**Kick-off: tilting rotary welding positioner**

Pipe shops and small fabricators turn flanges and pipe stubs by hand while they weld, and the seams show it. They need a bench machine that turns the work slowly under a fixed torch and tilts it to a comfortable angle. We plan 300 a year.

**Work**
- Up to 90 kg centred on the level table, and 45 kg once tilted, then with its centre up to 150 mm above the table and 70 mm off the axis of rotation.
- Round work from 20 to 280 mm, centred and clamped by hand without a loose key. Other work is bolted down with M12 T-nuts (14 mm slots). Table at least 350 mm across.
- A purge hose with a 40 mm fitting must reach the work through the middle.

**Motion**
- Tilt from level to upright, stopped at both ends, held at any angle without a clamp. At most 150 N at the hand.
- Rotation both ways, adjustable from 0.6 to 4.5 rpm. Off-centre work must not run ahead, nor swing when power fails.

**Welding and electrics**
- Return current 200 A at 35% duty, cable lug M8. It must not pass through bearings or the mains earth.
- 220 V supply by an IEC 60320 C14 inlet. Pedal at safe low voltage, emergency stop, a contact that starts the welder, and no restart by itself when power returns.

**Fit**
- Table face 450 to 550 mm above the bench. Room on the bench 650 mm wide and 600 mm deep, controls included. M10 anchor bolts.
- At most 85 kg, for the customers' small hoists.
- The torch stand must tilt with the work. It has four M8 screws, 56 x 25 mm apart, and weighs 5 kg with its centre 300 mm out.

**Surroundings:** dry workshop, spatter and grinding dust.

**Cost:** aim for a works cost of 3,500 dollars. Tooling must pay back within a year. Processes and suppliers are open.

**Design reasoning**

**What the work does to the machine**

I rate the machine at 100 kg level and 50 kg tilted, a tenth above the brief. Three cases size it.

- Turning upright: 50 kg, 70 mm off the axis, needs 50 x 9.81 x 0.07 = 34 N m at the table.
- Tilting: with the tilt axis 117 mm under the table's face, the work's centre is 267 mm from it, so 50 x 9.81 x 0.267 = 131 N m. Table and chuck, about 22 kg some 120 mm above the axis, add about 26 N m. I use 160 N m.
- Overturning the spindle: 490 N acts 225 mm above the deck that carries the bearings.

**A cradle hung between two plates**

A tilting head on one side plate leaves the other side open, but 100 kg sitting 183 mm from that plate bends it with 180 N m. I hang a cradle between two plates instead. Level, the left bearing then takes 54% of the work's weight, 526 N.

Upright, the left bearing also takes most of the tilt drive's tooth force, about 1.6 kN in all. At the trunnion's root, 57 mm away and 32 mm in diameter, that gives 91 N m / 3,217 mm³ = 28 MPa. Self-aligning ball bearings accept the small errors of a bolted frame.

The plates are 5 mm S355 with both long edges folded outward, which stiffens them for little mass. They stand on 50 mm square tubes and are tied by two 20 mm bars. The tilt axis lies 383 mm above the bench and the table's face at 500. Upright, the table's edge clears the bench by 203 mm.

**Tilting by hand and staying there**

A clamped quadrant is cheap. But at 100 mm radius and a friction of 0.15 it needs 160 / 0.1 / 0.15 = 10.7 kN of clamping, and when it is released the user holds the whole moment. A worm both moves and holds.

The worm is single-start, module 2, with a pitch diameter of 25 mm. Its lead angle is atan(2/25) = 4.6 degrees. Its teeth alone lock while friction stays above about 0.075, and greased steel on iron gives about 0.1. The wheel has 100 teeth to the circle, of which only half is made, so 90 degrees takes 25 turns. At 43% efficiency the grip, 51 mm out, needs 1.6 / 0.43 / 0.051 = 73 N for the teeth.

That leaves little in hand when the work shakes, so the worm's push goes into plain thrust bearings, not ball bearings. Their bronze washers rub at a mean radius of 11.3 mm and drag with 1,600 x 0.1 x 0.0113 = 1.8 N m. The work could turn a worm with frictionless teeth with only 1.6 N m. Teeth and washers together lock down to a friction of about 0.04. They get plain lithium grease, as molybdenum disulphide would loosen their hold. The drag adds 1.8 / 0.051 = 35 N at the grip, which makes 108 N, and perhaps 120 N with bushes and tilt bearings.

The half wheel is ductile iron with a throat, so that its flanks touch the worm along lines. The worm is nitrided 42CrMo4 in bronze bushes, with a plain thrust bearing at each end: a bronze washer on a hardened steel ring. Level, the cradle's cover meets a welded lug. Upright, a screw head on the half wheel meets a block.

**A hole through the middle**

The purge hose decides the drive's layout. A gearmotor in line under the spindle is simplest, but it blocks the hole. I set it 120 mm to the side and drive a 98-tooth gear with a 22-tooth pinion.

The 45 mm bore also picks the bearings: a 55 mm journal leaves a 5 mm wall. Two 32011 taper roller bearings sit 51 mm apart between middles. Upright, the work loads the lower one with 490 x 228 / 51 = 2.2 kN and the upper with 2.7 kN. A locknut takes out their play.

**Turning without running away**

A spur gearmotor lets off-centre work swing when power fails, unless a brake is added. A double-worm gearhead locks itself. The bought unit gives 22.5 rpm and 20 N m. The table then turns at 22.5 x 22/98 = 5.05 rpm, and 34 N m at the table asks 7.7 N m of the gearhead.

**Holding the work**

The table is a 400 mm disc, 16 mm thick. A 240 mm scroll chuck, turned by two fixed levers, needs no key. Its three jaws travel 67 mm. The noses grip 6 to 140 mm and bolted-on posts 182 to 316. Between these, the posts come off and the jaws go in reversed, for 90 to 218. The table's four slots stay open outside the chuck, from 120 to 157 mm radius, though the chuck's levers sweep over them.

Wound right out, a jaw would leave the scroll and could drop off the upright table. A steel keeper, held by two screws across the end of each jaw's way, stops it at the end of its travel. It comes off when the jaws are changed.

**Bringing the welding current back**

A copper-graphite brush, 25 x 20 mm, presses on the table's unpainted underside between 166 and 198 mm radius, outside the slots. A 350 mm table has no room for that track. The brush sits in an epoxy-laminate holder, so the current goes by a 35 mm² lead to the M8 stud and not through the bearings. The control box hangs on laminate spacers and sleeves, which keeps the current off the mains earth.

A steel bench joined to the welder's return would draw current through the bearings and the frame. The feet therefore stand on 3 mm laminate pads, and laminate sleeves part the anchor bolts from them.

**Controls**

A bought supply isolates and converts the mains to 24 V, so the pedal and motor plug are safe to touch. Our drive board sets the speed, limits the motor to 6 A and waits for a fresh start after a power cut. The box is 100 mm thick and hangs beside the right frame, which keeps the machine within the bench space. For transport the motor's plug is pressed into a small rest welded inside the right frame, so that it can't swing about.

**Making 300 a year**

The cost aim and the payback rule exclude cast frames and pressed covers.

- Side plates, covers and case are laser-cut and folded, and the guard's band is rolled. The folds ask for bend radii of one thickness and holes clear of the bends.
- The cradle is welded from flat bar and plate and then machined. Spindle and motor seats are bored in one set-up, which fixes the gear mesh. Its end plates stand 1 mm proud so that they can be faced.
- Spindle, housings and trunnions are turned, and the spur gears hobbed.
- Only the handwheel and chuck body are sand-cast, with 2 degrees of draft and stock on machined faces. Their patterns are cheap.
- Jaws and scroll are milled from 42CrMo4 and nitrided against wear. The jaw keepers are laser-cut from 12 mm plate and drilled.
- The feet's pads are cut from laminate sheet, and their sleeves turned from laminate rod.

Bearings, seals, locknut, gearmotor, supply, switches, sockets, handle, brush, strap clamps and fasteners are bought.

**Putting it together**

1. Weld, machine and paint the frames and cradle. Press the anchor sleeves through the feet into their pads.
2. Screw trunnions, half wheel and spindle housing to the cradle. Fit the spindle with its gear, then the motor, cover, guard and brush gear.
3. Hang the control box on the right frame, then the cradle between the frames, shimmed so that the half wheel is centred on the worm.
4. Fit the worm, its dowelled blocks and the handwheel.
5. Fit the table, then the chuck.

**Check against the brief**

- Load, 90 and 45 kg: shown in part at 100 and 50 kg. The trunnion's 28 MPa compares with a yield of over 200 MPa for S235, and the gearhead's 7.7 N m with its 20. The bearings' ratings and the strength of the half wheel's teeth aren't shown, and must be worked out before release. The chuck falls short. Its grip is about 2 kN, an estimate to be tested. At a friction of 0.15 it resists the brief's 31 N m only on work above about 205 mm. Upright, the weight also acts about 90 mm beyond the jaws' grip and tips the work with 441 x 0.09 = 40 N m, which they may not hold at any size. Heavy work that is tilted must therefore be bolted to the slots: missed for the chuck alone. Four hand-tightened strap clamps with M12 T-nuts are to come in the box for those slots, but aren't in the model yet, and tests must set what the chuck may tilt alone. Plain pipe has no ledge for a strap, so for pipe the miss stays open: the chuck needs a stronger grip and taller jaws, or the buyer must be asked to accept a lower limit.
- Round work 20 to 280 mm: met for size, 6 to 316, and for clamping without a key. Jaw changes do need one, so we must ask the buyer whether that is allowed; if not, posts and keepers need hand screws.
- Table 350 mm and M12 T-nuts: met, 400 mm and 14 mm slots.
- Hose fitting 40 mm: met, 45 mm bore. With the table level, a tie bar crosses below, so a hose passes but a long straight pipe does not.
- Tilt, stops and hand force: met by calculation, 0 to 90 degrees and about 120 N against 150. Holding under vibration is to be tested, as it rests on friction. If it slips the work swings down, which is why the thrust bearings are made to drag. The hand force is to be tested too, as it would reach 150 N at a friction of about 0.14.
- Speed: both directions and the top met, 5.05 rpm. Steady running at 0.6 rpm is to be tested.
- No running ahead or swinging: to be tested under load, as it rests on the gearhead locking itself.
- Return current: the lead is sized for 250 A at 35% duty, which heats like 148 A, or 4.2 A/mm². Brush heating is to be tested. The current stays out of the bearings only while the frame itself is not connected to the welder's return. A steel bench can make that link, so laminate insulates the feet and anchor bolts. The return clamp must not go on the frame either.
- Mains inlet, pedal voltage and emergency stop: met, with a C14 inlet, at most 24 V at the pedal and a stop switch that breaks the drive board's 24 V. The welder contact is wired to its own socket, but the board's circuit for it isn't shown and must be checked before release. Restart behaviour and insulation are to be tested.
- Face height: met, 500 mm in a range of 450 to 550.
- Bench space: met, 572 mm wide of 650 and about 545 deep of 600, with the grip and jaws at their furthest.
- Anchors: met, four insulated holes for M10.
- Mass: met, 75.5 kg of 85.
- Torch stand: met, four M8 holes 56 x 25 mm apart in the cradle's front wall, and about 300 N on each upper screw, where class 8.8 has a proof load of 21 kN.
- Cost and tooling payback: not costed. Both must be worked out before release, from quotes for parts, patterns and fixtures. Sheet work, stock bar and bought drives serve it. The half wheel works against it: its throat and teeth are cut on five axes, and a gear shop could hob them for less.
- Spatter and grinding dust: missed at the worm, which is open to both. It needs a sheet cover, clear of the moving cradle, with wipers where the half wheel's teeth run in. A cover over the whole half wheel would meet the level table. Still to be worked out are a shape that fits the 3 mm between the worm's blocks and the cradle's end and the 18 mm between half wheel and side plate, and wipers that follow the throated teeth. The model below doesn't have this cover, which must follow before the first delivery.

Other trade-offs: changing the jaws means undoing their keepers too, and brush force falls from about 28 to 15 N over 12 mm of wear.

design.py (build123d, millimetres) builds the pieces and their assembly, and ends with product, the parts list, where each made piece names the folder of its shop programs. Its other words: bodies: what moves as one, the first standing still; joins: how the copies of a body hold; joints: a tree, each at 0 in the pose drawn; after: joints that move first; holds_by: the pair that keeps a setting, or hand, or load; stops: copies that meet at the end of a range; couples: gears, screws, belts and cables; followers: pushed along until they touch; springs: their two ends; cables: drawn only; order: each copy with the way it comes from, and how far; show: about six seconds of the product at work; along: threaded on before the wire is fixed; carries: the load of its use; yearly: how many are made in a year; spec: the ratings, loads, sizes and flows of such a product; harnesses: wires and cables with their ends, holds and runs, cut to length; tolerances: datums, sizes and fits that matter, by piece. Part 1 of 3:

FILE: design.py
"""Tilting rotary welding positioner for 100 kg level and 50 kg upright, with a lever chuck and a control box."""
from math import acos, atan2, cos, degrees, hypot, pi, radians, sin, sqrt, tan

from build123d import *


PITCH = {3: 0.5, 4: 0.7, 5: 0.8, 6: 1, 8: 1.25, 10: 1.5}  # ISO coarse threads
CLEAR = {3: 3.4, 4: 4.5, 5: 5.5, 6: 6.6, 8: 9, 10: 11}  # ISO 273 clearance holes
UP, DOWN = (Align.CENTER, Align.CENTER, Align.MIN), (Align.CENTER, Align.CENTER, Align.MAX)
CUT = Mode.SUBTRACT
DRAFT = tan(radians(2))  # on sand castings
EDGE_R, THIN_EDGE_R = 0.5, 0.2  # open edges of sheet, bar and tube are brushed round before they are coated


def polar(r, angle, centre=(0, 0)):
    return centre[0] + r * cos(radians(angle)), centre[1] + r * sin(radians(angle))


def bolt_circle(d, count, start=0, centre=(0, 0)):
    return [polar(d / 2, start + i * 360 / count, centre) for i in range(count)]


# Frame; the side plates are laid out from the tilt axis
AXIS_Y, AXIS_Z, HALF_SPAN = 20, 383, 198
FOOT, FOOT_WALL, FOOT_R, FOOT_L, FOOT_X, FOOT_Y = 50, 3, 5, 480, 209, 8
ANCHORS, ANCHOR_HEAD, ANCHOR_HOLE = [(9, -110), (9, 110)], 21, 14  # M10 cap screws in sleeves clamp the lower wall to the floor
FOOT_PAD, ANCHOR_RIM, ANCHOR_RIM_T = 3, 20, 2  # pads and sleeves insulate the frame from a steel bench
PLATE_T, PLATE_BEND_R, FLANGE, FLANGE_R, CROWN_R = 5, 5, 23, 10, 20
PLATE = [(-164, FOOT_PAD + FOOT - AXIS_Z), (-5, FOOT_PAD + FOOT - AXIS_Z), (5, -324), (80, -50), (80, 5), (58, 49), (-88, 49)]
FOLDS = [(PLATE[6], PLATE[0]), (PLATE[2], PLATE[3])]
TIE_D, TIES, TIE_THREAD = 20, [(-138, -276), (-15, -276)], 20
LUG, LUG_L, LUG_GAP = 20, 52, 2  # the level stop, clear of the upright cradle
PLUG_X, PLUG_NOSE, PLUG_RING_Z, REST_W, REST_T = 184, 10, -28, 16, 5  # a rest for the motor's plug
CAP_D, CAP_H, CAP_RELIEF, CAP_SCREWS = 82, 20, 40, bolt_circle(64, 4, 45)
BALL_BORE, BALL_OD, BALL_W, BALL_SHOULDER = 20, 47, 18, 27  # ISO 15 self-aligning bearing 2204
BALL_Z, BALL_SHIM = 2, 1  # the bearing reaches into the side plate; shims centre the sector on the worm and take up the end play
CAP_POCKET = BALL_Z + BALL_W + BALL_SHIM + 0.1 - PLATE_T
SPACER_D, SPACER_L, SPACERS = 12, 31, [(-86, -58), (20, -58), (-32, -172)]
SLEEVE_D, SLEEVE_RIM = 7, 1.5  # spacers and sleeves insulate the box, so that no welding current finds the mains earth

# Cradle, laid out from the spindle's axis at the top of the deck
SPINDLE_X, DECK_Z = -15, 425
LEFT, RIGHT, CRADLE_W, CRADLE_H, DECK_T, WALL_H = -128, 180, 210, 95, 10, 60
CRADLE_L, CRADLE_MID, AXIS_DROP = RIGHT - LEFT, (LEFT + RIGHT) / 2, DECK_Z - AXIS_Z
BELLY, DECK_W = CRADLE_H - AXIS_DROP, CRADLE_W - 2 * DECK_T
PAN_T, PAN_H, PAN_SCREW_Y = 2, 34.5, 62
END_T = 11  # the end plates stand proud, and are faced and bored in line after welding
LEFT_FACE, RIGHT_FACE = LEFT + DECK_T - END_T, RIGHT - DECK_T + END_T
PAN_SCREWS = [(x, y) for x in (LEFT_FACE + END_T / 2, RIGHT_FACE - END_T / 2) for y in (-PAN_SCREW_Y, PAN_SCREW_Y)]
TORCH_HOLES = [(x, z) for x in (-28, 28) for z in (-20, -45)]  # M8, for a torch stand
TRUNNION_D, STUB_D, STUB_L = 32, 25, 10
TRUNNION_RIM, TRUNNION_RIM_T, TRUNNION_SCREWS = 60, 7, bolt_circle(46, 4, 45)
LEFT_REACH, RIGHT_REACH = HALF_SPAN + BALL_Z + SPINDLE_X + LEFT_FACE, HALF_SPAN + BALL_Z - SPINDLE_X - RIGHT_FACE

# Tilt drive; places on the worm count from the point of mesh
MODULE, PRESSURE, BACKLASH = 2, 20, 0.1
WORM_X, WORM_RISE, WORM_PD, WORM_HALF, WORM_NECK, WORM_ROOT_W, WORM_TURNS = -165, 20, 25, 26, 38, 1.5, 10
WORM_TIP, WORM_ROOT, HOB_R = WORM_PD / 2 + MODULE, WORM_PD / 2 - 1.2 * MODULE, WORM_PD / 2 + 1.25 * MODULE
LEAD = pi * MODULE  # one start at 4.6 degrees, which locks itself
SECTOR_TEETH, SECTOR_W, SECTOR_HUB_R, SECTOR_NOTCH_R = 100, 30, 50, TRUNNION_RIM / 2 + 1
SECTOR_R = MODULE * SECTOR_TEETH / 2
SECTOR_RIM, CENTRES, THROAT_R = SECTOR_R + 2 * MODULE, SECTOR_R + WORM_PD / 2, WORM_PD / 2 - MODULE
SECTOR_H = SPINDLE_X + LEFT_FACE - WORM_X + SECTOR_W / 2
SECTOR_SCREWS, SECTOR_PINS = [polar(42, a) for a in (200, 270, 340)], [polar(42, a) for a in (235, 305)]
SECTOR_GRIP, PIN_D = 21, 8
TILT_RANGE = 90
STOP_R, STOP_ANGLE, STOP_HEAD, STOP_THREAD, STOP_L, STOP_H = 78, 330, 16, 19, 30, 15  # upright, a screw's head meets a block
STOP_SCREW = polar(STOP_R, STOP_ANGLE)
MESH = polar(CENTRES, 270 - WORM_RISE)
BLOCK_AT, BLOCK_T, BLOCK_W, BLOCK_CHAMFER, BLOCK_SCREW = 50, 20, 36, 9, 11
BLOCK_REACH = HALF_SPAN + WORM_X
BLOCK_PINS = [polar(end * (BLOCK_AT + BLOCK_T / 2), 180 - WORM_RISE, MESH) for end in (1, -1)]
BLOCK_HOLES = [polar(side * BLOCK_SCREW, 90 - WORM_RISE, pin) for pin in BLOCK_PINS for side in (1, -1)]
BLOCK_PIN_D, BLOCK_PIN_DEPTH = 6, 11  # a dowel places each block, and stands out to be pulled
THRUST_D, THRUST_W, THRUST_WASHER, THRUST_SEAT = 28, 9, 3, 2  # plain thrust bearing, whose drag helps the worm to hold
SHAFT_D, BUSH_D, BUSH_L, COLLAR_D, NECK_D, END_PLAY = 15, 22, BLOCK_T - THRUST_SEAT, 24, 20, 0.1
JOURNAL_D, THRUST_FIT = SHAFT_D - 0.1, SHAFT_D + 0.01  # the bushes close by 0.03 as they go in
THRUST_AT, JOURNAL_AT = BLOCK_AT + THRUST_SEAT - THRUST_W - END_PLAY, BLOCK_AT - 3
WHEEL_AT, WHEEL_BORE, WHEEL_KEY = 158, 12, (4, 14, 2.5, 1.8)  # DIN 6885: width, length, depth in shaft and in hub
WHEEL_D, RIM_D, RIM_Z, HUB_D, HUB_L, WHEEL_POSE = 125, 11, 35, 30, 20, -12
GRIP_AT, GRIP_Z, GRIP_D, GRIP_L, GRIP_PIN, GRIP_SINK, BOSS_H = 51, 41, 16, 55, 8, 5, 13

# Table drive; heights count from the deck
TABLE_Z, TABLE_D, TABLE_T, TABLE_EDGE, BORE = 500, 400, 16, 0.6, 45
SLOT_W, SLOT_FROM, SLOT_TO, SLOT_EDGE = 14, 82, 150, 0.3  # for M12 T-nuts
SPINDLE_TOP, SPINDLE_D, SPINDLE_FLANGE, SPIGOT_D, SPIGOT_H = TABLE_Z - TABLE_T - DECK_Z, 125, 22, 60, 5
GEAR_TEETH, PINION_TEETH, GEAR_W, GEAR_BORE = 98, 22, 20, 80
GEAR_Z = SPINDLE_TOP - SPINDLE_FLANGE - GEAR_W
GEAR_SCREWS, TABLE_SCREWS = bolt_circle(102, 3, 60), bolt_circle(102, 3)
TAPER_BORE, TAPER_OD, TAPER_W, CUP_SHOULDER = 55, 90, 23, 81  # ISO 355 bearing 32011
SEAL_BORE, SEAL_W = 70, 7  # DIN 3760 lip seals keep the bearings' grease in for life
HOUSING_D, HOUSING_RIM, HOUSING_RIM_T, HOUSING_SCREWS = 106, 138, 8, bolt_circle(122, 4, 45)
HOUSING_TOP, HOUSING_END = 15, -73
UPPER_CONE, LOWER_CONE = HOUSING_TOP - SEAL_W, HOUSING_END + SEAL_W
NUT_W, NUT_PITCH, SPINDLE_END = 14, 2, -89  # locknut KMK11, M55 x 2
RELIEF_Z, RELIEF_W, RELIEF_D = SPINDLE_END + NUT_W, 4, 52
SEAL_RING_L = LOWER_CONE - RELIEF_Z
MOTOR_X = MODULE * (GEAR_TEETH + PINION_TEETH) / 2
GEARHEAD, GEARHEAD_Y, GEARHEAD_L, MOTOR_SPIGOT, MOTOR_SHAFT, MOTOR_SHAFT_L = (90, 120), -24, 62, 34, 15, 38
MOTOR_Y = -35  # two worm stages set the shaft beside the motor's axis
MOTOR_SCREWS = [(x, GEARHEAD_Y + y) for x in (-37, 37) for y in (-45, 45)]
MOTOR_D, MOTOR_L, MOTOR_CAP, MOTOR_KEY, MOTOR_KEY_Z = 74, 153, 38, (5, 25, 3, 2.3), 14  # DIN 6885 key
PINION_Z, PINION_W, PINION_HUB, PINION_HUB_L = 4, 22, 32, 12
GUARD_T, GUARD_H, GUARD_R, GUARD_END, GUARD_FLAT, GUARD_CORNER, GUARD_HOLE = 1.5, 42, 103.5, 147.5, 57, 14, 131
GUARD_SEAM, TAB_L, TAB_W, TAB_HOLE = 0.2, 15, 12, 8
TABS = [Pos(GUARD_END, -34), Pos(GUARD_END, 34), Rot(Z=165) * Pos(GUARD_R, 0)]
GUARD_SCREWS = [(tab * Pos(TAB_HOLE, 0)).position for tab in TABS]

# Welding return, on the rear wall
BRUSH_X, BRUSH_W, BRUSH_T, BRUSH_L, BRUSH_PLAY = 137, 25, 20, 50, 0.2  # IEC 60136 brush
HOLDER_W, HOLDER_T, HOLDER_TOP, HOLDER_END, CHANNEL_END, CHANNEL_R = 54, 25, 36, -68, -6, 4.5
HOLDER_SCREWS = [(-19, -24), (19, -24)]
TERMINAL_T, STUD_Z, LEAD_DROP, LEAD_SLOT = 6, -58, 20, 16
PALM_T, BARREL_D, BARREL_END = 1.6, 12, 26  # DIN 46234 lug
TERMINAL_SCREWS = [(x, z) for x in (-20, 20) for z in (-60, 26)]
BRUSH_MID = HOLDER_T - (BRUSH_T + BRUSH_PLAY) / 2
SPRING_X, SPRING_D, SPRING_WIRE, SPRING_POCKET = 6, 8, 0.8, 20
SPRING_L = SPINDLE_TOP - BRUSH_L - CHANNEL_END + SPRING_POCKET

# Chuck; heights count from the table's face
CHUCK_POSE, LEVER_POSE = -12, -6
CHUCK_D, SKIRT_Z, CHUCK_TOP, RIB_TOP, RIB_W, THROAT = 240, 12, 26, 31, 48, 10.6
CHUCK_BORE, PILOT_D, PILOT_H, CHUCK_HUB, RECESS_D, WEB_Z = 54, 66, 3, 100, 216, 19.7
CHUCK_SCREWS, RING_SCREWS, SINK_D, SINK = bolt_circle(83, 3, 60), bolt_circle(83, 3, 30), 14, 9
RING_D, RING_T, RING_BORE, COUNTERSINK = 120, 7, PILOT_D + 1, 11.2
PILOT_PLAY, HUB_PLAY = 0.06, 0.05  # a side; the chuck is clocked true before it is bolted down
SCROLL_D, SCROLL_FLOOR, SCROLL_TOP = 214, 15.5, 19.5
SCROLL_PITCH, SPIRAL_R, SPIRAL_ARCS, SPIRAL_W = 12.7, 55, 23, 6.1
LEVER_L, LEVER_W, LEVER_T, LEVER_EDGE = 118, 22, 6, 18
JAW_W, JAW_NOSE, JAW_STEP, JAW_END, JAW_FLAT, JAW_PLAY = 16, 46, 76, 115, 10, 0.1
JAW_SOLE, JAW_SEAT, JAW_TOP, TONGUE_Z, TONGUE_H, JAW_WAIST = 19.8, 35.5, 52, 23.5, 4, 10
TOOTH_W, TOOTH_R, TOOTH_H = 6.2, 40, 4
JAW_BEVEL = (JAW_W - JAW_FLAT) / 2 * tan(radians(30))
JAW_IN, JAW_OUT = JAW_NOSE - JAW_FLAT / 2 * tan(radians(30)), 24
CHUCK_FLAT, KEEPER_W, KEEPER_T, KEEPER_H, KEEPER_Z, KEEPER_GAP = 117.5, 46, 7, 12, 25, 20  # keepers sit on flats of the chuck body
KEEPER_L, KEEPER_SCREWS = JAW_END + JAW_OUT + KEEPER_T - CHUCK_FLAT, [(-16.5, KEEPER_Z), (16.5, KEEPER_Z)]
POST_FROM, POST_TO, POST_TOP, JAW_SCREWS, JAW_GRIP = 134, 150, 75, [(86, 0), (104, 0)], 9

# Control box, laid out from the middle of its lower edge next to the frame; panel places are (x, z)
BOX_AT, BOX_W, BOX_L, BOX_H, BOX_T, LIP = (HALF_SPAN + PLATE_T + SPACER_L, 10, 152), 100, 240, 200, 1.2, 14
BOX_MOUNTS = [(y + AXIS_Y - BOX_AT[1], z + AXIS_Z - BOX_AT[2]) for y, z in SPACERS]
SOCKETS, FUSE, SPARE_HOLE, EARTH = [(22, 80), (22, 55.5), (22, 31)], (50, 170), (90, 148), (11, 10)
SOCKET_PINS, PIN_CIRCLE = {"Welder": 4, "Motor": 2, "Pedal": 3}, 7  # no plug fits another's socket
COVER_EARTH, EARTH_SEAT, EARTH_RING = (-10, 22), 3.7, 0.8
INLET, INLET_SCREWS = (70, 24), 40
INLET_PINS, INLET_DEPTH = [(7, 2), (-7, 2), (0, -2)], 23  # live, neutral, earth
SWITCHES, KNOB, LAMP = [(83 - 22 * i, 120) for i in range(4)], (22, 166), (18, 88)  # power, run, direction, weld
E_STOP, E_STOP_HOLE, E_STOP_NOTCH, E_STOP_DEPTH = (68, 166), 22.4, (3.2, 13), 40  # IEC 60947-5-1, 22 mm
SOCKET_D, FUSE_D, PANEL_FLAT, PANEL_PLAY, SEAM = 16, 12, 0.8, 0.2, 0.2  # a flat keeps each from turning
TOP_SCREWS, SIDE_SCREWS = [(8, -104), (8, 104)], [(y, z) for y in (-112, 112) for z in (75, 180)]
INLET_CUT, SWITCH_CUT, TAPPING_HOLE, COVER_HOLE, CLINCH_D, OVERHANG = (27.5, 20, 2), (13, 19.3), 2.3, 3.8, 6.4, 1
HANDLE_PITCH, HANDLE_L, HANDLE_W, HANDLE_H = 100, 120, 20, 34
BOARD_AT, BOARD_L, BOARD_W, BOARD_T, STANDOFF = (-30, 119), 140, 80, 2, 8
BOARD_HOLES = [(x, y) for x in (-65, 65) for y in (-27, 27)]
SUPPLY_AT, SUPPLY, SUPPLY_SCREWS = (52, 32), (30, 159, 97), (-58.5, 58.5)


# Features that several pieces share

def revolved(profile):
    """A solid of revolution about z, from (radius, height) corners."""
    with BuildPart() as body:
        with BuildSketch(Plane.XZ):
            Polygon(*profile, align=None)
        revolve(axis=Axis.Z)
    return body.part


def ring(bore, outside, height):
    return revolved([(bore / 2, 0), (outside / 2, 0), (outside / 2, height), (bore / 2, height)])


def holes(places, d, depth=None, face=Plane.XY):
    """Holes into a face of the piece in hand: blind, or right through."""
    with Locations(*[face.location * Pos(*place) for place in places]):
        if depth:
            Cylinder(d / 2, depth, align=DOWN, mode=CUT)
        else:
            Hole(d / 2)


def tapped(places, m, depth, face):
    """Blind threads, drilled three pitches deeper."""
    holes(places, m, depth, face)
    holes(places, m - PITCH[m], depth + 3 * PITCH[m], face)


def gear_section(teeth, pitch_r):
    """Involute teeth, the first on +x."""
    base, root, tip = pitch_r * cos(radians(PRESSURE)), pitch_r - 1.25 * MODULE, pitch_r + MODULE

    def involute(r):
        angle = acos(min(1, base / r))
        return tan(angle) - angle

    def half(r):
        return degrees(pi / 2 / teeth - BACKLASH / 2 / pitch_r + involute(pitch_r) - involute(r))

    with BuildSketch() as section:
        with BuildLine():
            for i in range(teeth):
                at = i * 360 / teeth
                for side in (-1, 1):
                    ThreePointArc(*[polar(r, at + side * half(r)) for r in (max(root, base), pitch_r, tip)])
                    if base > root:
                        Line(*[polar(r, at + side * half(r)) for r in (root, base)])
                RadiusArc(polar(tip, at - half(tip)), polar(tip, at + half(tip)), -tip)
                RadiusArc(polar(root, at + half(root)), polar(root, at + 360 / teeth - half(root)), -root)
        make_face()
    return section.sketch


def keyway(bore, key, length):
    """A keyed bore along z, the keyway toward +x."""
    Hole(bore / 2)
    Box(bore / 2 + key[3], key[0], length, align=(Align.MIN, Align.CENTER, Align.MIN), mode=CUT)


def folded(corners, t):
    """The section of a sheet folded at an inner radius t; corners run anticlockwise along its outside."""
    with BuildSketch() as section:
        with BuildLine() as skin:
            FilletPolyline(*corners, radius=2 * t)
            offset(amount=t, side=Side.LEFT)
        make_face()
    return section.sketch


def brushed(sheet, t, where=lambda centre: True):
    """Rounds both edges of a sheet's cut faces, which are those no wider than it is thick."""
    cut = sheet.faces().filter_by(lambda face: 2 * face.area < t * face.outer_wire().length and where(face.center()))
    fillet([edge for edge in cut.edges() if abs(edge.length - t) > 0.01], EDGE_R)


# Frame

def make_foot():
    with BuildPart() as foot:
        with BuildSketch(Plane.XZ), Locations((0, FOOT / 2)):
            RectangleRounded(FOOT, FOOT, FOOT_R)
            offset(amount=-FOOT_WALL, mode=CUT)
        extrude(amount=FOOT_L / 2, both=True)
        with BuildSketch(Plane.YZ):
            Trapezoid(FOOT_L, FOOT, 45, align=(Align.CENTER, Align.MIN))
        extrude(amount=FOOT, both=True, mode=Mode.INTERSECT)
        fillet(foot.faces().filter_by(lambda face: face.inner_wires()).edges(), THIN_EDGE_R)
        holes(ANCHORS, ANCHOR_HOLE)
        holes(ANCHORS, ANCHOR_HEAD, FOOT_WALL, Plane.XY.offset(FOOT))
    return foot.part


def make_foot_pad():
    with BuildPart() as pad:
        Box(FOOT, FOOT_L, FOOT_PAD, align=DOWN)
        holes(ANCHORS, ANCHOR_HOLE)
    return pad.part


def make_anchor_sleeve():
    """Pressed through the foot into its pad, it holds the pad and insulates the anchor bolt."""
    return collared(CLEAR[10], ANCHOR_HOLE + 0.04, FOOT_WALL + FOOT_PAD - 0.2, ANCHOR_RIM, ANCHOR_RIM_T)


def plate_web(centre_d, extra_holes, d):
    with BuildSketch() as web:
        Polygon(*PLATE, align=None)
        fillet(web.vertices().sort_by_distance(Vector(PLATE[5]))[0], CROWN_R)
        Circle(centre_d / 2, mode=CUT)
        with Locations(*CAP_SCREWS, *TIES):
            Circle(CLEAR[8] / 2, mode=CUT)
        with Locations(*extra_holes):
            Circle(d / 2, mode=CUT)
    return web.sketch


def right_web():
    return plate_web(BALL_OD + 1, SPACERS, SLEEVE_D + 0.5)


def side_plate(web):
    outer = PLATE_BEND_R + PLATE_T
    with BuildPart() as plate:
        extrude(web, PLATE_T)
        brushed(plate, PLATE_T, lambda centre: centre.Y > PLATE[3][1])
        for start, end in FOLDS:
            edge = Vector(start) - Vector(end)
            across = Plane(end, x_dir=Vector(0, 0, 1).cross(edge), z_dir=edge)
            with BuildSketch(across), Locations((0, outer)):
                Circle(outer)
                Circle(PLATE_BEND_R, mode=CUT)
                Rectangle(outer, outer, align=(Align.MIN, Align.MAX), mode=Mode.INTERSECT)
            extrude(amount=edge.length)
            with BuildPart() as leg:
                with BuildSketch(Plane(across.from_local_coords((outer, outer)), x_dir=edge, z_dir=-across.x_dir)) as flange:
                    Rectangle(edge.length, FLANGE - outer, align=Align.MIN)
                    fillet(max(flange.vertices().group_by(Axis.Y)[-1], key=lambda v: v.X * edge.Y), FLANGE_R)
                extrude(amount=PLATE_T)
                brushed(leg, PLATE_T, lambda centre: centre.Z > outer + EDGE_R)
    return plate.part


def make_left_plate():
    with BuildPart() as plate:
        add(side_plate(plate_web(BALL_OD, BLOCK_HOLES, CLEAR[8])).mirror(Plane.XY))
        holes(BLOCK_PINS, BLOCK_PIN_D)
    return plate.part


def make_right_plate():
    return side_plate(right_web())


def make_stop_lug():
    with BuildPart() as lug:
        Box(LUG, LUG, LUG_L, align=DOWN)
    return lug.part


def make_plug_rest():
    """Holds the motor's plug by its nose while the cable is off the box."""
    with BuildPart() as rest:
        with Locations((HALF_SPAN - PLUG_X, 0, 0)):
            Box(HALF_SPAN - PLUG_X + PLUG_NOSE, REST_W, REST_T, align=(Align.MAX, Align.CENTER, Align.MAX))
        holes([(0, 0)], PLUG_NOSE)
    return rest.part


def make_stop_block():
    with BuildPart() as block:
        Box(LUG, STOP_L, STOP_H, align=UP)
    return block.part


def make_tie_bar():
    with BuildPart() as bar:
        Cylinder(TIE_D / 2, 2 * HALF_SPAN)
        for end in (Plane.XY, Plane.YX):
            tapped([(0, 0)], 8, TIE_THREAD, end.offset(HALF_SPAN))
    return bar.part


def make_tilt_housing():
    with BuildPart() as cap:
        Cylinder(CAP_D / 2, CAP_H, align=UP)
        holes([(0, 0)], BALL_OD, CAP_POCKET, Plane.YX)
        chamfer(cap.edges().group_by(Axis.Z)[0] + cap.edges().group_by(Axis.Z)[-1], 0.5)
        Hole(CAP_RELIEF / 2)  # lets a sleeve drive the inner ring onto the trunnion
        holes(CAP_SCREWS, 8)
    return cap.part


def make_box_spacer():
    return ring(6, SPACER_D, SPACER_L)


# Cradle

def make_deck():
    with BuildPart() as deck:
        with Locations((CRADLE_MID, 0)):
            Box(CRADLE_L, DECK_W, DECK_T, align=DOWN)
        fillet(deck.edges().filter_by(Axis.Y), EDGE_R)
        holes([(0, 0)], HOUSING_D)
        holes([(MOTOR_X, 0)], MOTOR_SPIGOT)
        holes(HOUSING_SCREWS + [(MOTOR_X + x, y) for x, y in MOTOR_SCREWS], 6)
        holes(GUARD_SCREWS, 4)
    return deck.part


def cradle_wall(places, m):
    with BuildPart() as wall:
        with Locations((CRADLE_MID, -WALL_H / 2)):
            Box(CRADLE_L, WALL_H, DECK_T, align=DOWN)
        fillet(wall.faces().filter_by(Axis.X).edges(), EDGE_R)
        holes(places, m)
    return wall.part


def make_front_wall():
    return cradle_wall(TORCH_HOLES, 8)


def make_rear_wall():
    return cradle_wall([(BRUSH_X + x, z) for x, z in HOLDER_SCREWS], 6)


def end_outline():
    """The cradle's end, about the tilt axis."""
    with BuildSketch() as outline:
        with Locations((-AXIS_Y, PAN_T - BELLY)):
            Rectangle(CRADLE_W - 2 * PAN_T - 1, PAN_H - PAN_T, align=(Align.CENTER, Align.MIN))
        chamfer(outline.vertices().group_by(Axis.Y)[0], 3)
        with Locations((-AXIS_Y, PAN_T - BELLY)):
            Rectangle(DECK_W, CRADLE_H - DECK_T - PAN_T, align=(Align.CENTER, Align.MIN))
    return outline.sketch


def make_cradle_end():
    with BuildPart() as end:
        extrude(end_outline(), END_T)
        brushed(end, END_T)
        holes([(0, 0)], STUB_D)
        holes(TRUNNION_SCREWS, 6)
        holes(SECTOR_SCREWS, 8)
        holes(SECTOR_PINS, PIN_D)
        tapped([(y - AXIS_Y, END_T / 2) for y in (-PAN_SCREW_Y, PAN_SCREW_Y)], 4, 10, Plane.XZ.offset(BELLY - PAN_T))
    return end.part


def trunnion_profile(reach):
    """Spigot, flange, body and the bearing's seat."""
    stub, rim, body, seat, tip = STUB_D / 2 - 0.015, TRUNNION_RIM / 2, TRUNNION_D / 2, BALL_BORE / 2 + 0.005, reach + BALL_W
    return [(stub - 1, -STUB_L), (stub, 1 - STUB_L), (stub, 0), (rim, 0), (rim, TRUNNION_RIM_T - 1), (rim - 1, TRUNNION_RIM_T),
            (body + 1, TRUNNION_RIM_T), (body, TRUNNION_RIM_T + 1), (body, reach - 2), (BALL_SHOULDER / 2, reach),
            (seat, reach), (seat, tip - 1), (seat - 1, tip)]


def trunnion(reach):
    with BuildPart() as body:
        add(revolved([(0, -STUB_L), *trunnion_profile(reach), (0, reach + BALL_W)]))
        holes(TRUNNION_SCREWS, CLEAR[6])
    return body.part


def make_left_trunnion():
    return trunnion(LEFT_REACH)


def make_right_trunnion():
    return trunnion(RIGHT_REACH)


PAN_HOLES = [([(0, 0)], BORE + 5), ([(MOTOR_X, MOTOR_Y)], MOTOR_D + 8), (PAN_SCREWS, CLEAR[5])]


def pan_notch():
    # With the table upright, the cover is drawn off past the welded stop lug
    with BuildSketch() as notch:
        with Locations((HALF_SPAN - SPINDLE_X - LUG_L / 2, AXIS_Y + BELLY + LUG / 2)):
            RectangleRounded(LUG_L + 2 * LUG_GAP, LUG + 2 * LUG_GAP, LUG_GAP)
    return notch.sketch


def make_cradle_cover():
    half = CRADLE_W / 2
    with BuildPart() as cover:
        with BuildSketch(Plane.YZ.offset(LEFT)):
            add(folded([(-half, PAN_H), (-half, 0), (half, 0), (half, PAN_H)], PAN_T))
        extrude(amount=CRADLE_L)
        extrude(pan_notch(), PAN_T, mode=CUT)
        brushed(cover, PAN_T)
        for places, d in PAN_HOLES:
            holes(places, d)
    return cover.part


# Tilt drive

def hobbed(r, z, side):
    """The flank that a hob of the worm's form leaves, at radius r and z off the wheel's middle plane."""
    reach, angles = acos((CENTRES - sqrt(HOB_R ** 2 - z ** 2)) / r), []
    for a in (reach * i / 20 for i in range(-20, 21)):
        h = CENTRES - r * cos(a)
        half = LEAD / 4 + BACKLASH / 2 + (WORM_PD / 2 - hypot(h, z)) * tan(radians(PRESSURE))
        angles.append(a + (half + side * MODULE / 2 * atan2(z, h) - r * sin(a)) / SECTOR_R)
    return Vector(polar(r, side * degrees(max(angles))))


def tooth_gap():
    """One gap of the throated wheel, on +x; its flanks touch the worm along lines."""
    with BuildPart() as gap:
        for z in (3.2 * i for i in range(-4, 5)):
            root = CENTRES - sqrt(HOB_R ** 2 - z ** 2)
            low, high = [[hobbed(root + rise, z, side) for rise in (0, 0.6, 2.4, 5.5)] for side in (-1, 1)]
            with BuildSketch(Plane.XY.offset(SECTOR_W / 2 + z)):
                with BuildLine():
                    ThreePointArc(*low[:0:-1])
                    ThreePointArc(low[1], (low[0] + high[0]) / 2, high[1])
                    ThreePointArc(*high[1:])
                    Line(high[-1], low[-1])
                make_face()
        loft()
    return gap.part


def make_worm_sector():
    gap, pitch = tooth_gap(), 360 / SECTOR_TEETH
    with BuildPart() as sector:
        Cylinder(SECTOR_RIM, SECTOR_W, align=UP)
        Cylinder(SECTOR_HUB_R, SECTOR_H, align=UP)
        with Locations((0, 0, SECTOR_W / 2)):
            Torus(CENTRES, THROAT_R, mode=CUT)
        Hole(SECTOR_NOTCH_R)
        split(bisect_by=Plane.XZ)
        holes(SECTOR_SCREWS, CLEAR[8])
        holes(SECTOR_SCREWS, SINK_D, SECTOR_H, Plane.XY.offset(SECTOR_H - SECTOR_GRIP))
        holes(SECTOR_PINS, PIN_D)
        tapped([STOP_SCREW[::-1]], 10, STOP_THREAD, Plane.YX)
        with PolarLocations(0, SECTOR_TEETH // 2 - 1, 180 + pitch, 180 - pitch):
            add(gap, mode=CUT)
    return sector.part


def worm_profile(stock=0):
    """From the tail: journal, the thrust bearing's seat, collar, worm, and so on to the handwheel's seat."""
    journal, fit, collar, seat = JOURNAL_D / 2 + stock, THRUST_FIT / 2 + stock, COLLAR_D / 2, WHEEL_BORE / 2 - 0.01
    tail, nose = -BLOCK_AT - BLOCK_T, WHEEL_AT + HUB_L - 0.5
    half = [(WORM_TIP, WORM_HALF - 2.5), (collar, WORM_HALF), (collar, THRUST_AT), (fit, THRUST_AT), (fit, JOURNAL_AT - 1), (journal, JOURNAL_AT)]
    return [(journal - 1, tail), (journal, tail + 1), *[(r, -z) for r, z in reversed(half)], *half,
            (journal, WHEEL_AT - 0.3), (journal - 0.3, WHEEL_AT), (seat, WHEEL_AT), (seat, nose - 0.5), (seat - 0.5, nose)]


# Where the groove starts, so that it meets a tooth of the sector
WORM_START = ((270 - WORM_RISE) * SECTOR_TEETH / 360 % 1 - 5.75 + WHEEL_POSE / 360) * LEAD


def make_worm_shaft():
    profile = worm_profile()
    flare = 5 * tan(radians(PRESSURE))
    with BuildPart() as groove:
        with BuildLine():
            Helix(LEAD, LEAD, WORM_PD / 2)
        with BuildSketch(Plane.XZ):
            Polygon((WORM_ROOT, -WORM_ROOT_W / 2), (WORM_ROOT + 5, -WORM_ROOT_W / 2 - flare),
                    (WORM_ROOT + 5, WORM_ROOT_W / 2 + flare), (WORM_ROOT, WORM_ROOT_W / 2), align=None)
        sweep(is_frenet=True)
    with BuildPart() as worm:
        add(revolved([(0, profile[0][1]), *profile, (0, profile[-1][1])]))
        for z in (-WORM_NECK, WORM_HALF):
            add(Pos(Z=z) * ring(NECK_D, 2 * WORM_TIP, WORM_NECK - WORM_HALF), mode=CUT)
        for turn in range(WORM_TURNS):
            add(Pos(Z=WORM_START + turn * LEAD) * groove.part, mode=CUT)
        with BuildSketch(Plane.YZ.offset(WHEEL_BORE / 2)), Locations((0, WHEEL_AT + HUB_L / 2)):
            SlotOverall(WHEEL_KEY[1], WHEEL_KEY[0], rotation=90)
        extrude(amount=-WHEEL_KEY[2], mode=CUT)
        tapped([(0, 0)], 5, 11, Plane.XY.offset(profile[-1][1]))
    return worm.part


def block_outline():
    with BuildSketch() as outline:
        with Locations((-BLOCK_REACH, 0)):
            Rectangle(BLOCK_REACH + BLOCK_W / 2, BLOCK_W, align=(Align.MIN, Align.CENTER))
        chamfer(outline.vertices().group_by(Axis.X)[-1], BLOCK_CHAMFER)
    return outline.sketch


def make_worm_block():
    foot = Plane.ZY.offset(BLOCK_REACH)
    with BuildPart() as block:
        extrude(block_outline(), BLOCK_T)
        Hole(BUSH_D / 2)
        holes([(0, 0)], THRUST_D + 0.5, THRUST_SEAT, Plane.YX)
        tapped([(BLOCK_T / 2, y) for y in (-BLOCK_SCREW, BLOCK_SCREW)], 8, 14, foot)
        holes([(BLOCK_T / 2, 0)], BLOCK_PIN_D, BLOCK_PIN_DEPTH + 1, foot)
        holes([(BLOCK_T / 2, 0)], BLOCK_PIN_D - 0.2, BLOCK_PIN_DEPTH + 2, foot)
    return block.part


BUSH = [(BUSH_D / 2 + 0.02, 0), (BUSH_D / 2 + 0.02, BUSH_L - 1), (BUSH_D / 2 - 0.4, BUSH_L)]


def make_worm_bush():
    return revolved([(SHAFT_D / 2, 0), *BUSH, (SHAFT_D / 2, BUSH_L)])


def wheel_casting(stock=0):
    """The dished handwheel, with machining stock on the faces of hub and boss."""
    rim_r = (WHEEL_D - RIM_D) / 2
    with BuildPart() as spoke:
        for r, z, width, thickness in ((HUB_D / 2 - 5, HUB_L / 2, 19, 9), (rim_r - 1, RIM_Z - 0.5, 12, 7)):
            with BuildSketch(Plane.YZ.offset(r)), Locations((0, z)):
                Polygon((width / 2, -1), (width / 2, 1), (0, thickness / 2), (-width / 2, 1), (-width / 2, -1), (0, -thickness / 2), align=None)
        loft()
    with BuildPart() as wheel:
        with Locations((0, 0, -stock)):
            Cone(HUB_D / 2 - DRAFT * (HUB_L + stock), HUB_D / 2 + DRAFT * stock, HUB_L + 2 * stock, align=UP)
        with PolarLocations(0, 3):
            add(spoke.part)
        with BuildSketch(Plane.XZ), Locations((-rim_r, RIM_Z)):
            Circle(RIM_D / 2)
        revolve(axis=Axis.Z)
        heights = GRIP_Z - BOSS_H, RIM_Z, GRIP_Z + stock
        add(Pos(GRIP_AT, 0) * Rot(Z=100) * revolved([(0, heights[0]), *[(GRIP_D / 2 - DRAFT * abs(z - RIM_Z), z) for z in heights], (0, heights[2])]))
    return wheel.part


def make_handwheel():
    with BuildPart() as wheel:
        add(wheel_casting())
        keyway(WHEEL_BORE, WHEEL_KEY, HUB_L)
        holes([(GRIP_AT, 0)], 6)
    return wheel.part


def make_grip():
    with BuildPart() as grip:
        Cylinder(GRIP_D / 2, GRIP_L, align=UP)
        chamfer(grip.edges().group_by(Axis.Z)[-1], 0.8)
        Hole(GRIP_PIN / 2 + 0.1)
        holes([(0, 0)], 12, GRIP_SINK, Plane.XY.offset(GRIP_L))
    return grip.part


# Table drive

HOUSING = [(HOUSING_D / 2 - 1, HOUSING_TOP), (HOUSING_D / 2, HOUSING_TOP - 1), (HOUSING_D / 2, HOUSING_RIM_T),
           (HOUSING_RIM / 2 - 1, HOUSING_RIM_T), (HOUSING_RIM / 2, HOUSING_RIM_T - 1), (HOUSING_RIM / 2, 0), (HOUSING_D / 2 - 0.03, 0),
           (HOUSING_D / 2 - 0.03, HOUSING_END + 1), (HOUSING_D / 2 - 1, HOUSING_END)]


def cup_seat(mouth, inward):
    """The seat of a seal and a bearing cup, from its chamfered mouth to the shoulder."""
    r, floor = TAPER_OD / 2 - 0.02, mouth + inward * (SEAL_W + TAPER_W)  # N7
    return [(r + 1, mouth), (r, mouth + inward), (r, floor), (CUP_SHOULDER / 2, floor)]


def make_spindle_housing():
    with BuildPart() as housing:
        add(revolved(HOUSING + cup_seat(HOUSING_END, 1) + cup_seat(HOUSING_TOP, -1)[::-1]))
        holes(HOUSING_SCREWS, CLEAR[6])
    return housing.part


def spindle_profile(stock=0):
    """From the threaded end up: thread, relief, sliding seat, tight seat, seal track, gear seat, flange, spigot."""
    r, gear, flange, spigot = TAPER_BORE / 2, GEAR_BORE / 2 - 0.02, SPINDLE_D / 2, SPIGOT_D / 2 - 0.02
    top, upper, track = SPINDLE_TOP + SPIGOT_H, UPPER_CONE - TAPER_W, SEAL_BORE / 2
    return [(r - 1.5, SPINDLE_END), (r, SPINDLE_END + 1.5), (r, RELIEF_Z + 1), (r + stock, RELIEF_Z + 2), (r + stock, upper - 2),
            (r + 0.01 + stock, upper - 1), (r + 0.01 + stock, UPPER_CONE),  # m5
            (track - 0.5, UPPER_CONE), (track + stock, UPPER_CONE + 1.5), (track + stock, GEAR_Z), (gear - 1, GEAR_Z), (gear, GEAR_Z + 1),
            (gear, GEAR_Z + GEAR_W), (flange, GEAR_Z + GEAR_W), (flange, SPINDLE_TOP), (spigot, SPINDLE_TOP),
            (spigot, top - 1), (spigot - 1, top)]


def make_spindle():
    face = Plane.XY.offset(SPINDLE_TOP)
    with BuildPart() as spindle:
        add(revolved([(BORE / 2, SPINDLE_END), *spindle_profile(), (BORE / 2, SPINDLE_TOP + SPIGOT_H)]))
        add(Pos(Z=RELIEF_Z) * ring(RELIEF_D, SEAL_BORE, RELIEF_W), mode=CUT)
        holes(TABLE_SCREWS, 8, SPINDLE_FLANGE, face)
        holes(GEAR_SCREWS, CLEAR[8], SPINDLE_FLANGE, face)
        holes(GEAR_SCREWS, SINK_D, SINK, face)
    return spindle.part


SEAL_RING = [(SEAL_BORE / 2 - 0.5, SEAL_RING_L), (SEAL_BORE / 2, SEAL_RING_L - 1.5), (SEAL_BORE / 2, 0)]
SEAL_RING_BORE = TAPER_BORE + 0.06


def make_seal_ring():
    """Passes the locknut's preload to the lower cone, and carries the lower seal's lip."""
    return revolved([(SEAL_RING_BORE / 2, SEAL_RING_L), *SEAL_RING, (SEAL_RING_BORE / 2, 0)])


def make_table_gear():
    with BuildPart() as gear:
        extrude(gear_section(GEAR_TEETH, MODULE * GEAR_TEETH / 2), GEAR_W)
        Hole(GEAR_BORE / 2)
        chamfer([e for e in gear.edges().filter_by(GeomType.CIRCLE) if e.is_closed], 1)
        holes(GEAR_SCREWS, 8)
    return gear.part


def make_pinion():
    with BuildPart() as pinion:
        with BuildSketch(Plane.XY.offset(PINION_HUB_L)):
            add(gear_section(PINION_TEETH, MODULE * PINION_TEETH / 2))
        extrude(amount=PINION_W)
        Cylinder(PINION_HUB / 2, PINION_HUB_L, align=UP)
        keyway(MOTOR_SHAFT, MOTOR_KEY, PINION_HUB_L + PINION_W)
        holes([(0, PINION_HUB_L / 2)], 6, PINION_HUB / 2, Plane.XZ.offset(PINION_HUB / 2))
    return pinion.part


def make_table():
    with BuildPart() as table:
        Cylinder(TABLE_D / 2, TABLE_T, align=DOWN)
        holes([(0, 0)], PILOT_D, PILOT_H + 0.5)
        holes([(0, 0)], SPIGOT_D, SPIGOT_H + 0.5, Plane.YX.offset(TABLE_T))
        chamfer(table.edges().group_by(Axis.Z)[0] + table.edges().group_by(Axis.Z)[-1], TABLE_EDGE)
        Hole(BORE / 2)
        with BuildSketch(), PolarLocations((SLOT_FROM + SLOT_TO) / 2, 4, 45):
            SlotCenterToCenter(SLOT_TO - SLOT_FROM, SLOT_W)
        extrude(amount=-TABLE_T, mode=CUT)
        chamfer(table.edges(Select.LAST).filter_by(Axis.Z, reverse=True), SLOT_EDGE)
        holes(TABLE_SCREWS, CLEAR[8])
        holes(TABLE_SCREWS, SINK_D, SINK)
        holes(CHUCK_SCREWS, 8)
    return table.part


GUARD_CENTRE = (GUARD_END - GUARD_CORNER, GUARD_FLAT)
GUARD_TANGENT = degrees(atan2(GUARD_CENTRE[1], GUARD_CENTRE[0]) + acos((GUARD_R - GUARD_CORNER) / hypot(*GUARD_CENTRE)))


def guard_outline():
    with BuildSketch() as outline:
        with BuildLine():
            Line((GUARD_END, 0), (GUARD_END, GUARD_FLAT))
            CenterArc(GUARD_CENTRE, GUARD_CORNER, 0, GUARD_TANGENT)
            Line(polar(GUARD_CORNER, GUARD_TANGENT, GUARD_CENTRE), polar(GUARD_R, GUARD_TANGENT))
            CenterArc((0, 0), GUARD_R, GUARD_TANGENT, 180 - GUARD_TANGENT)
            mirror(about=Plane.XZ)
        make_face()
    return outline.sketch


def make_guard_band():
    with BuildPart() as band:
        with BuildSketch():
            add(guard_outline())
            offset(amount=-GUARD_T, mode=CUT)
            with Locations((GUARD_END, 0)):
                Rectangle(4 * GUARD_T, GUARD_SEAM, mode=CUT)
        extrude(amount=GUARD_H - GUARD_T)
    return band.part


def make_guard_top():
    with BuildPart() as top:
        extrude(guard_outline(), GUARD_T)
        Hole(GUARD_HOLE / 2)
    return top.part


def make_guard_tab():
    with BuildPart() as tab:
        Box(TAB_L, TAB_W, GUARD_T, align=(Align.MIN, Align.CENTER, Align.MIN))
        fillet(tab.edges().filter_by(Axis.Z).group_by(Axis.X)[-1], 2)
        holes([(TAB_HOLE, 0)], 5)
    return tab.part


# Welding return

def make_brush_holder():
    face = Plane.XY.offset(HOLDER_T)
    with BuildPart() as holder:
        with Locations((0, HOLDER_END)):
            Box(HOLDER_W, HOLDER_TOP - HOLDER_END, HOLDER_T, align=(Align.CENTER, Align.MIN, Align.MIN))
        with BuildSketch(face), Locations((0, CHANNEL_END)):
            RectangleRounded(BRUSH_W + BRUSH_PLAY, 2 * HOLDER_TOP, CHANNEL_R, align=(Align.CENTER, Align.MIN))
        extrude(amount=-BRUSH_T - BRUSH_PLAY, mode=CUT)
        holes([(BRUSH_MID, -SPRING_X), (BRUSH_MID, SPRING_X)], SPRING_D + 1, 2 * SPRING_POCKET, Plane.ZX.offset(CHANNEL_END + SPRING_POCKET))
        holes(HOLDER_SCREWS, CLEAR[6])
        holes([(0, STUD_Z)], CLEAR[8])  # for the key that holds the stud
        holes([(0, STUD_Z)], SINK_D, SINK, face)
        tapped(TERMINAL_SCREWS, 4, 11.5, face)
    return holder.part


def make_terminal_plate():
    with BuildPart() as plate:
        with BuildSketch(), Locations((0, HOLDER_END)):
            RectangleRounded(HOLDER_W, HOLDER_TOP - HOLDER_END, 3, align=(Align.CENTER, Align.MIN))
        extrude(amount=TERMINAL_T)
        with BuildSketch(), Locations(*[(side * HOLDER_W / 2, HOLDER_SCREWS[0][1]) for side in (-1, 1)]):
            SlotOverall(34, 18)  # clear of the holder's screws
        with BuildSketch(), Locations((0, HOLDER_TOP)):
            SlotOverall(26, LEAD_SLOT, rotation=90)  # for the brush's lead
        extrude(amount=TERMINAL_T, mode=CUT)
        holes(TERMINAL_SCREWS, CLEAR[4])
        holes([(0, STUD_Z)], CLEAR[8])
    return plate.part


def make_brush_spring():
    return ring(SPRING_D - 2 * SPRING_WIRE, SPRING_D, SPRING_L)


# Chuck

WAYS = [Plane.YZ.rotated((0, 0, angle)) for angle in (0, 120, 240)]


def chuck_ribs(stock=0):
    with BuildPart() as ribs:
        with BuildSketch(*WAYS), Locations((0, CHUCK_TOP)):
            Trapezoid(RIB_W, RIB_TOP + stock - CHUCK_TOP, 45, align=(Align.CENTER, Align.MIN))
        extrude(amount=CHUCK_D)
    return ribs.part


def make_chuck_body():
    top = Plane.XY.offset(CHUCK_TOP)
    with BuildPart() as body:
        add(chuck_ribs())
        Cylinder(CHUCK_D / 2, RIB_TOP, align=UP, mode=Mode.INTERSECT)
        add(revolved([(0, -PILOT_H), (PILOT_D / 2 - 0.5, -PILOT_H), (PILOT_D / 2 - PILOT_PLAY, 0.5 - PILOT_H),
                      (PILOT_D / 2 - PILOT_PLAY, RING_T), (CHUCK_HUB / 2 - HUB_PLAY, RING_T),
                      (CHUCK_HUB / 2 - HUB_PLAY, WEB_Z), (RECESS_D / 2, WEB_Z), (RECESS_D / 2, SKIRT_Z), (CHUCK_D / 2, SKIRT_Z),
                      (CHUCK_D / 2, CHUCK_TOP), (0, CHUCK_TOP)]))
        Hole(CHUCK_BORE / 2)
        with BuildSketch(*WAYS):
            with Locations((0, SCROLL_FLOOR)):
                Rectangle(JAW_W + JAW_PLAY, RIB_TOP, align=(Align.CENTER, Align.MIN))
            with Locations(*[(side * JAW_W / 2, TONGUE_Z + TONGUE_H / 2) for side in (-1, 1)]):
                Rectangle(JAW_W - THROAT, TONGUE_H - JAW_PLAY, mode=CUT)
        extrude(amount=CHUCK_D, mode=CUT)
        holes(CHUCK_SCREWS, CLEAR[8])
        holes(CHUCK_SCREWS, SINK_D, SINK, top)
        tapped([(y, x) for x, y in RING_SCREWS], 5, 11, Plane.YX.offset(-RING_T))
        with PolarLocations(CHUCK_FLAT, 3):
            Box(JAW_W, 2 * RIB_W, CHUCK_D, align=(Align.MIN, Align.CENTER, Align.CENTER), mode=CUT)
        for side in WAYS:
            tapped(KEEPER_SCREWS, 5, 13, side.offset(CHUCK_FLAT))
    return body.part


def countersunk(places):
    """Seats for ISO 10642 M5 screws, from below."""
    with Locations(*[Pos(*place) * Rot(X=180) for place in places]):
        CounterSinkHole(CLEAR[5] / 2, COUNTERSINK / 2, counter_sink_angle=90)


def make_retaining_ring():
    with BuildPart() as keeper:
        Cylinder(RING_D / 2, RING_T, align=UP)
        Hole(RING_BORE / 2)
        holes(CHUCK_SCREWS, CLEAR[8])
        countersunk(RING_SCREWS)
    return keeper.part


def spiral(shift, first=0, last=SPIRAL_ARCS):
    """The involute of a hexagon, in arcs of 60 degrees, shifted outward from the middle of the scroll's thread."""
    step = SCROLL_PITCH / 6
    with BuildLine() as line:
        for i in range(first, last):
            CenterArc(polar(step, 60 * i + 120), SPIRAL_R + i * step + shift, 60 * i, 60)
    return line.wire()


def spiral_thread(width=SPIRAL_W):
    inner, outer = spiral(-width / 2), spiral(width / 2)
    with BuildSketch() as thread:
        with BuildLine():
            add([inner, outer])
            TangentArc(inner @ 0, outer @ 0, tangent=-(inner % 0))
            TangentArc(inner @ 1, outer @ 1, tangent=inner % 1)
        make_face()
    return thread.sketch


def grooves(angle):
    """The radii at which a ray from the scroll's centre crosses the middle of its groove."""
    return [SPIRAL_R + SCROLL_PITCH * ((angle - 30) / 360 + turn - 0.5) for turn in range(6)]


LEVERS = [Pos(grooves(0)[3], 0), Rot(Z=180) * Pos(grooves(180)[2], 0)]
LEVER_HOLES = [(0, 0), (SCROLL_PITCH, 0)]
LEVER_SCREWS = [tuple((lever * Pos(*hole)).position)[:2] for lever in LEVERS for hole in LEVER_HOLES]


def make_scroll():
    with BuildPart() as scroll:
        add(Pos(Z=RING_T) * ring(CHUCK_HUB, SCROLL_D, SCROLL_FLOOR - RING_T))
        with BuildSketch(Plane.XY.offset(SCROLL_FLOOR)):
            add(spiral_thread())
        extrude(amount=SCROLL_TOP - SCROLL_FLOOR)
        holes(LEVER_SCREWS, 5)
    return scroll.part


def lever_outline():
    with BuildSketch() as outline:
        with Locations((-LEVER_EDGE, 0)):
            Rectangle(LEVER_L, LEVER_W, align=(Align.MIN, Align.CENTER))
        fillet(outline.vertices().group_by(Axis.X)[-1], 9)
    return outline.sketch


def make_chuck_lever():
    with BuildPart() as lever:
        extrude(lever_outline(), LEVER_T)
        countersunk(LEVER_HOLES)
    return lever.part


def jaw_plan(start, end, bevelled):
    """A jaw seen from above; the ends that grip are bevelled at 120 degrees."""
    with BuildSketch() as plan:
        half = []
        for x, inward in ((start, 1), (end, -1)):
            half += [(x, -JAW_FLAT / 2), (x + inward * JAW_BEVEL, -JAW_W / 2)][::inward] if x in bevelled else [(x, -JAW_W / 2)]
        Polygon(*half, *[(x, -y) for x, y in reversed(half)], align=None)
    return plan.sketch


def jaw_teeth(number):
    """Teeth convex on both sides, so that the jaw goes in either way round."""
    with BuildSketch() as tooth:
        Rectangle(2 * TOOTH_W, JAW_W)
        for side in (-1, 1):
            with Locations((side * (TOOTH_R - TOOTH_W / 2), 0)):
                Circle(TOOTH_R, mode=Mode.INTERSECT)
    with BuildSketch() as teeth:
        with Locations(*[(r, 0) for r in grooves(120 * number - LEVER_POSE) if JAW_NOSE + TOOTH_W < r < JAW_END - TOOTH_W / 2]):
            add(tooth.sketch)
    return teeth.sketch


def jaw(number):
    with BuildPart() as body:
        for end, top in ((JAW_END, JAW_SEAT), (JAW_STEP, JAW_TOP)):
            with BuildSketch(Plane.XY.offset(JAW_SOLE)):
                add(jaw_plan(JAW_NOSE, end, [JAW_NOSE]))
            extrude(amount=top - JAW_SOLE)
        with BuildSketch(Plane.XY.offset(JAW_SOLE)):
            add(jaw_teeth(number))
        extrude(amount=-TOOTH_H)
        with BuildSketch(Plane.YZ), Locations(*[(side * JAW_W / 2, TONGUE_Z + TONGUE_H / 2) for side in (-1, 1)]):
            Rectangle(JAW_W - JAW_WAIST, TONGUE_H)
        extrude(amount=JAW_END, mode=CUT)
        tapped(JAW_SCREWS, 6, 9, Plane.XY.offset(JAW_SEAT))
    return body.part


def make_jaw_a():
    return jaw(0)


def make_jaw_b():
    return jaw(1)


def make_jaw_c():
    return jaw(2)


def make_jaw_keeper():
    """Stops a jaw before it leaves the scroll, and comes off when the jaw is changed."""
    with BuildPart() as keeper:
        with BuildSketch(Plane.XY.offset(KEEPER_Z - KEEPER_H / 2)) as outline:
            with Locations((CHUCK_FLAT, 0)):
                Rectangle(KEEPER_L, KEEPER_W, align=(Align.MIN, Align.CENTER))
            chamfer(outline.vertices().group_by(Axis.X)[-1], 2)
            with Locations((CHUCK_FLAT, 0)):
                RectangleRounded(2 * (KEEPER_L - KEEPER_T), KEEPER_GAP, 1.5, mode=CUT)
        extrude(amount=KEEPER_H)
        holes(KEEPER_SCREWS, CLEAR[5], face=Plane.YZ.offset(CHUCK_FLAT))
    return keeper.part


def make_extension_jaw():
    with BuildPart() as body:
        with BuildSketch(Plane.XY.offset(JAW_SEAT)):
            add(jaw_plan(JAW_STEP, POST_TO, [POST_TO]))
        extrude(amount=JAW_TOP - JAW_SEAT)
        with BuildSketch(Plane.XY.offset(JAW_TOP)):
            add(jaw_plan(POST_FROM, POST_TO, [POST_FROM, POST_TO]))
        extrude(amount=POST_TOP - JAW_TOP)
        holes(JAW_SCREWS, CLEAR[6])
        holes(JAW_SCREWS, 11, JAW_TOP - JAW_SEAT - JAW_GRIP, Plane.XY.offset(JAW_TOP))
    return body.part


# Control box

SOCKET_PANEL, SWITCH_PANEL = Plane.XZ.offset(BOX_L / 2), Plane.XZ.offset(BOX_T - BOX_L / 2)
INLET_HOLES = [(INLET[0] + side * INLET_SCREWS / 2, INLET[1]) for side in (-1, 1)]
BOARD_SCREWS = [(BOARD_AT[0] + x, BOARD_AT[1] + y) for x, y in BOARD_HOLES]
SUPPLY_HOLES = [(SUPPLY_AT[0], SUPPLY_AT[1] + y) for y in SUPPLY_SCREWS]
HANDLE_HOLES = [(BOX_W / 2, side * HANDLE_PITCH / 2) for side in (-1, 1)]
SOCKET_PANEL_HOLES = [([SPARE_HOLE, EARTH], CLEAR[4]), (INLET_HOLES, CLEAR[3])]
SWITCH_PANEL_HOLES = [([KNOB], 7.4), ([LAMP], 8.4)]
WALL_HOLES = [(BOX_MOUNTS, CLINCH_D), (BOARD_SCREWS, CLEAR[3])]


def flatted(d):
    """A circle with a flat at the top."""
    with BuildSketch() as shape:
        Circle(d / 2)
        with Locations((0, d - PANEL_FLAT)):
            Rectangle(d, d, mode=CUT)
    return shape.sketch


def socket_openings():
    with BuildSketch() as openings:
        with Locations(INLET):
            RectangleRounded(*INLET_CUT)
        for places, d in ((SOCKETS, SOCKET_D), ([FUSE], FUSE_D)):
            add([Pos(*place) * flatted(d + 2 * PANEL_PLAY) for place in places])
    return openings.sketch


def switch_openings():
    with BuildSketch() as openings:
        with Locations(*SWITCHES):
            Rectangle(*SWITCH_CUT)
        with Locations(E_STOP):
            Circle(E_STOP_HOLE / 2)
            Rectangle(*E_STOP_NOTCH, align=(Align.CENTER, Align.MIN))
    return openings.sketch
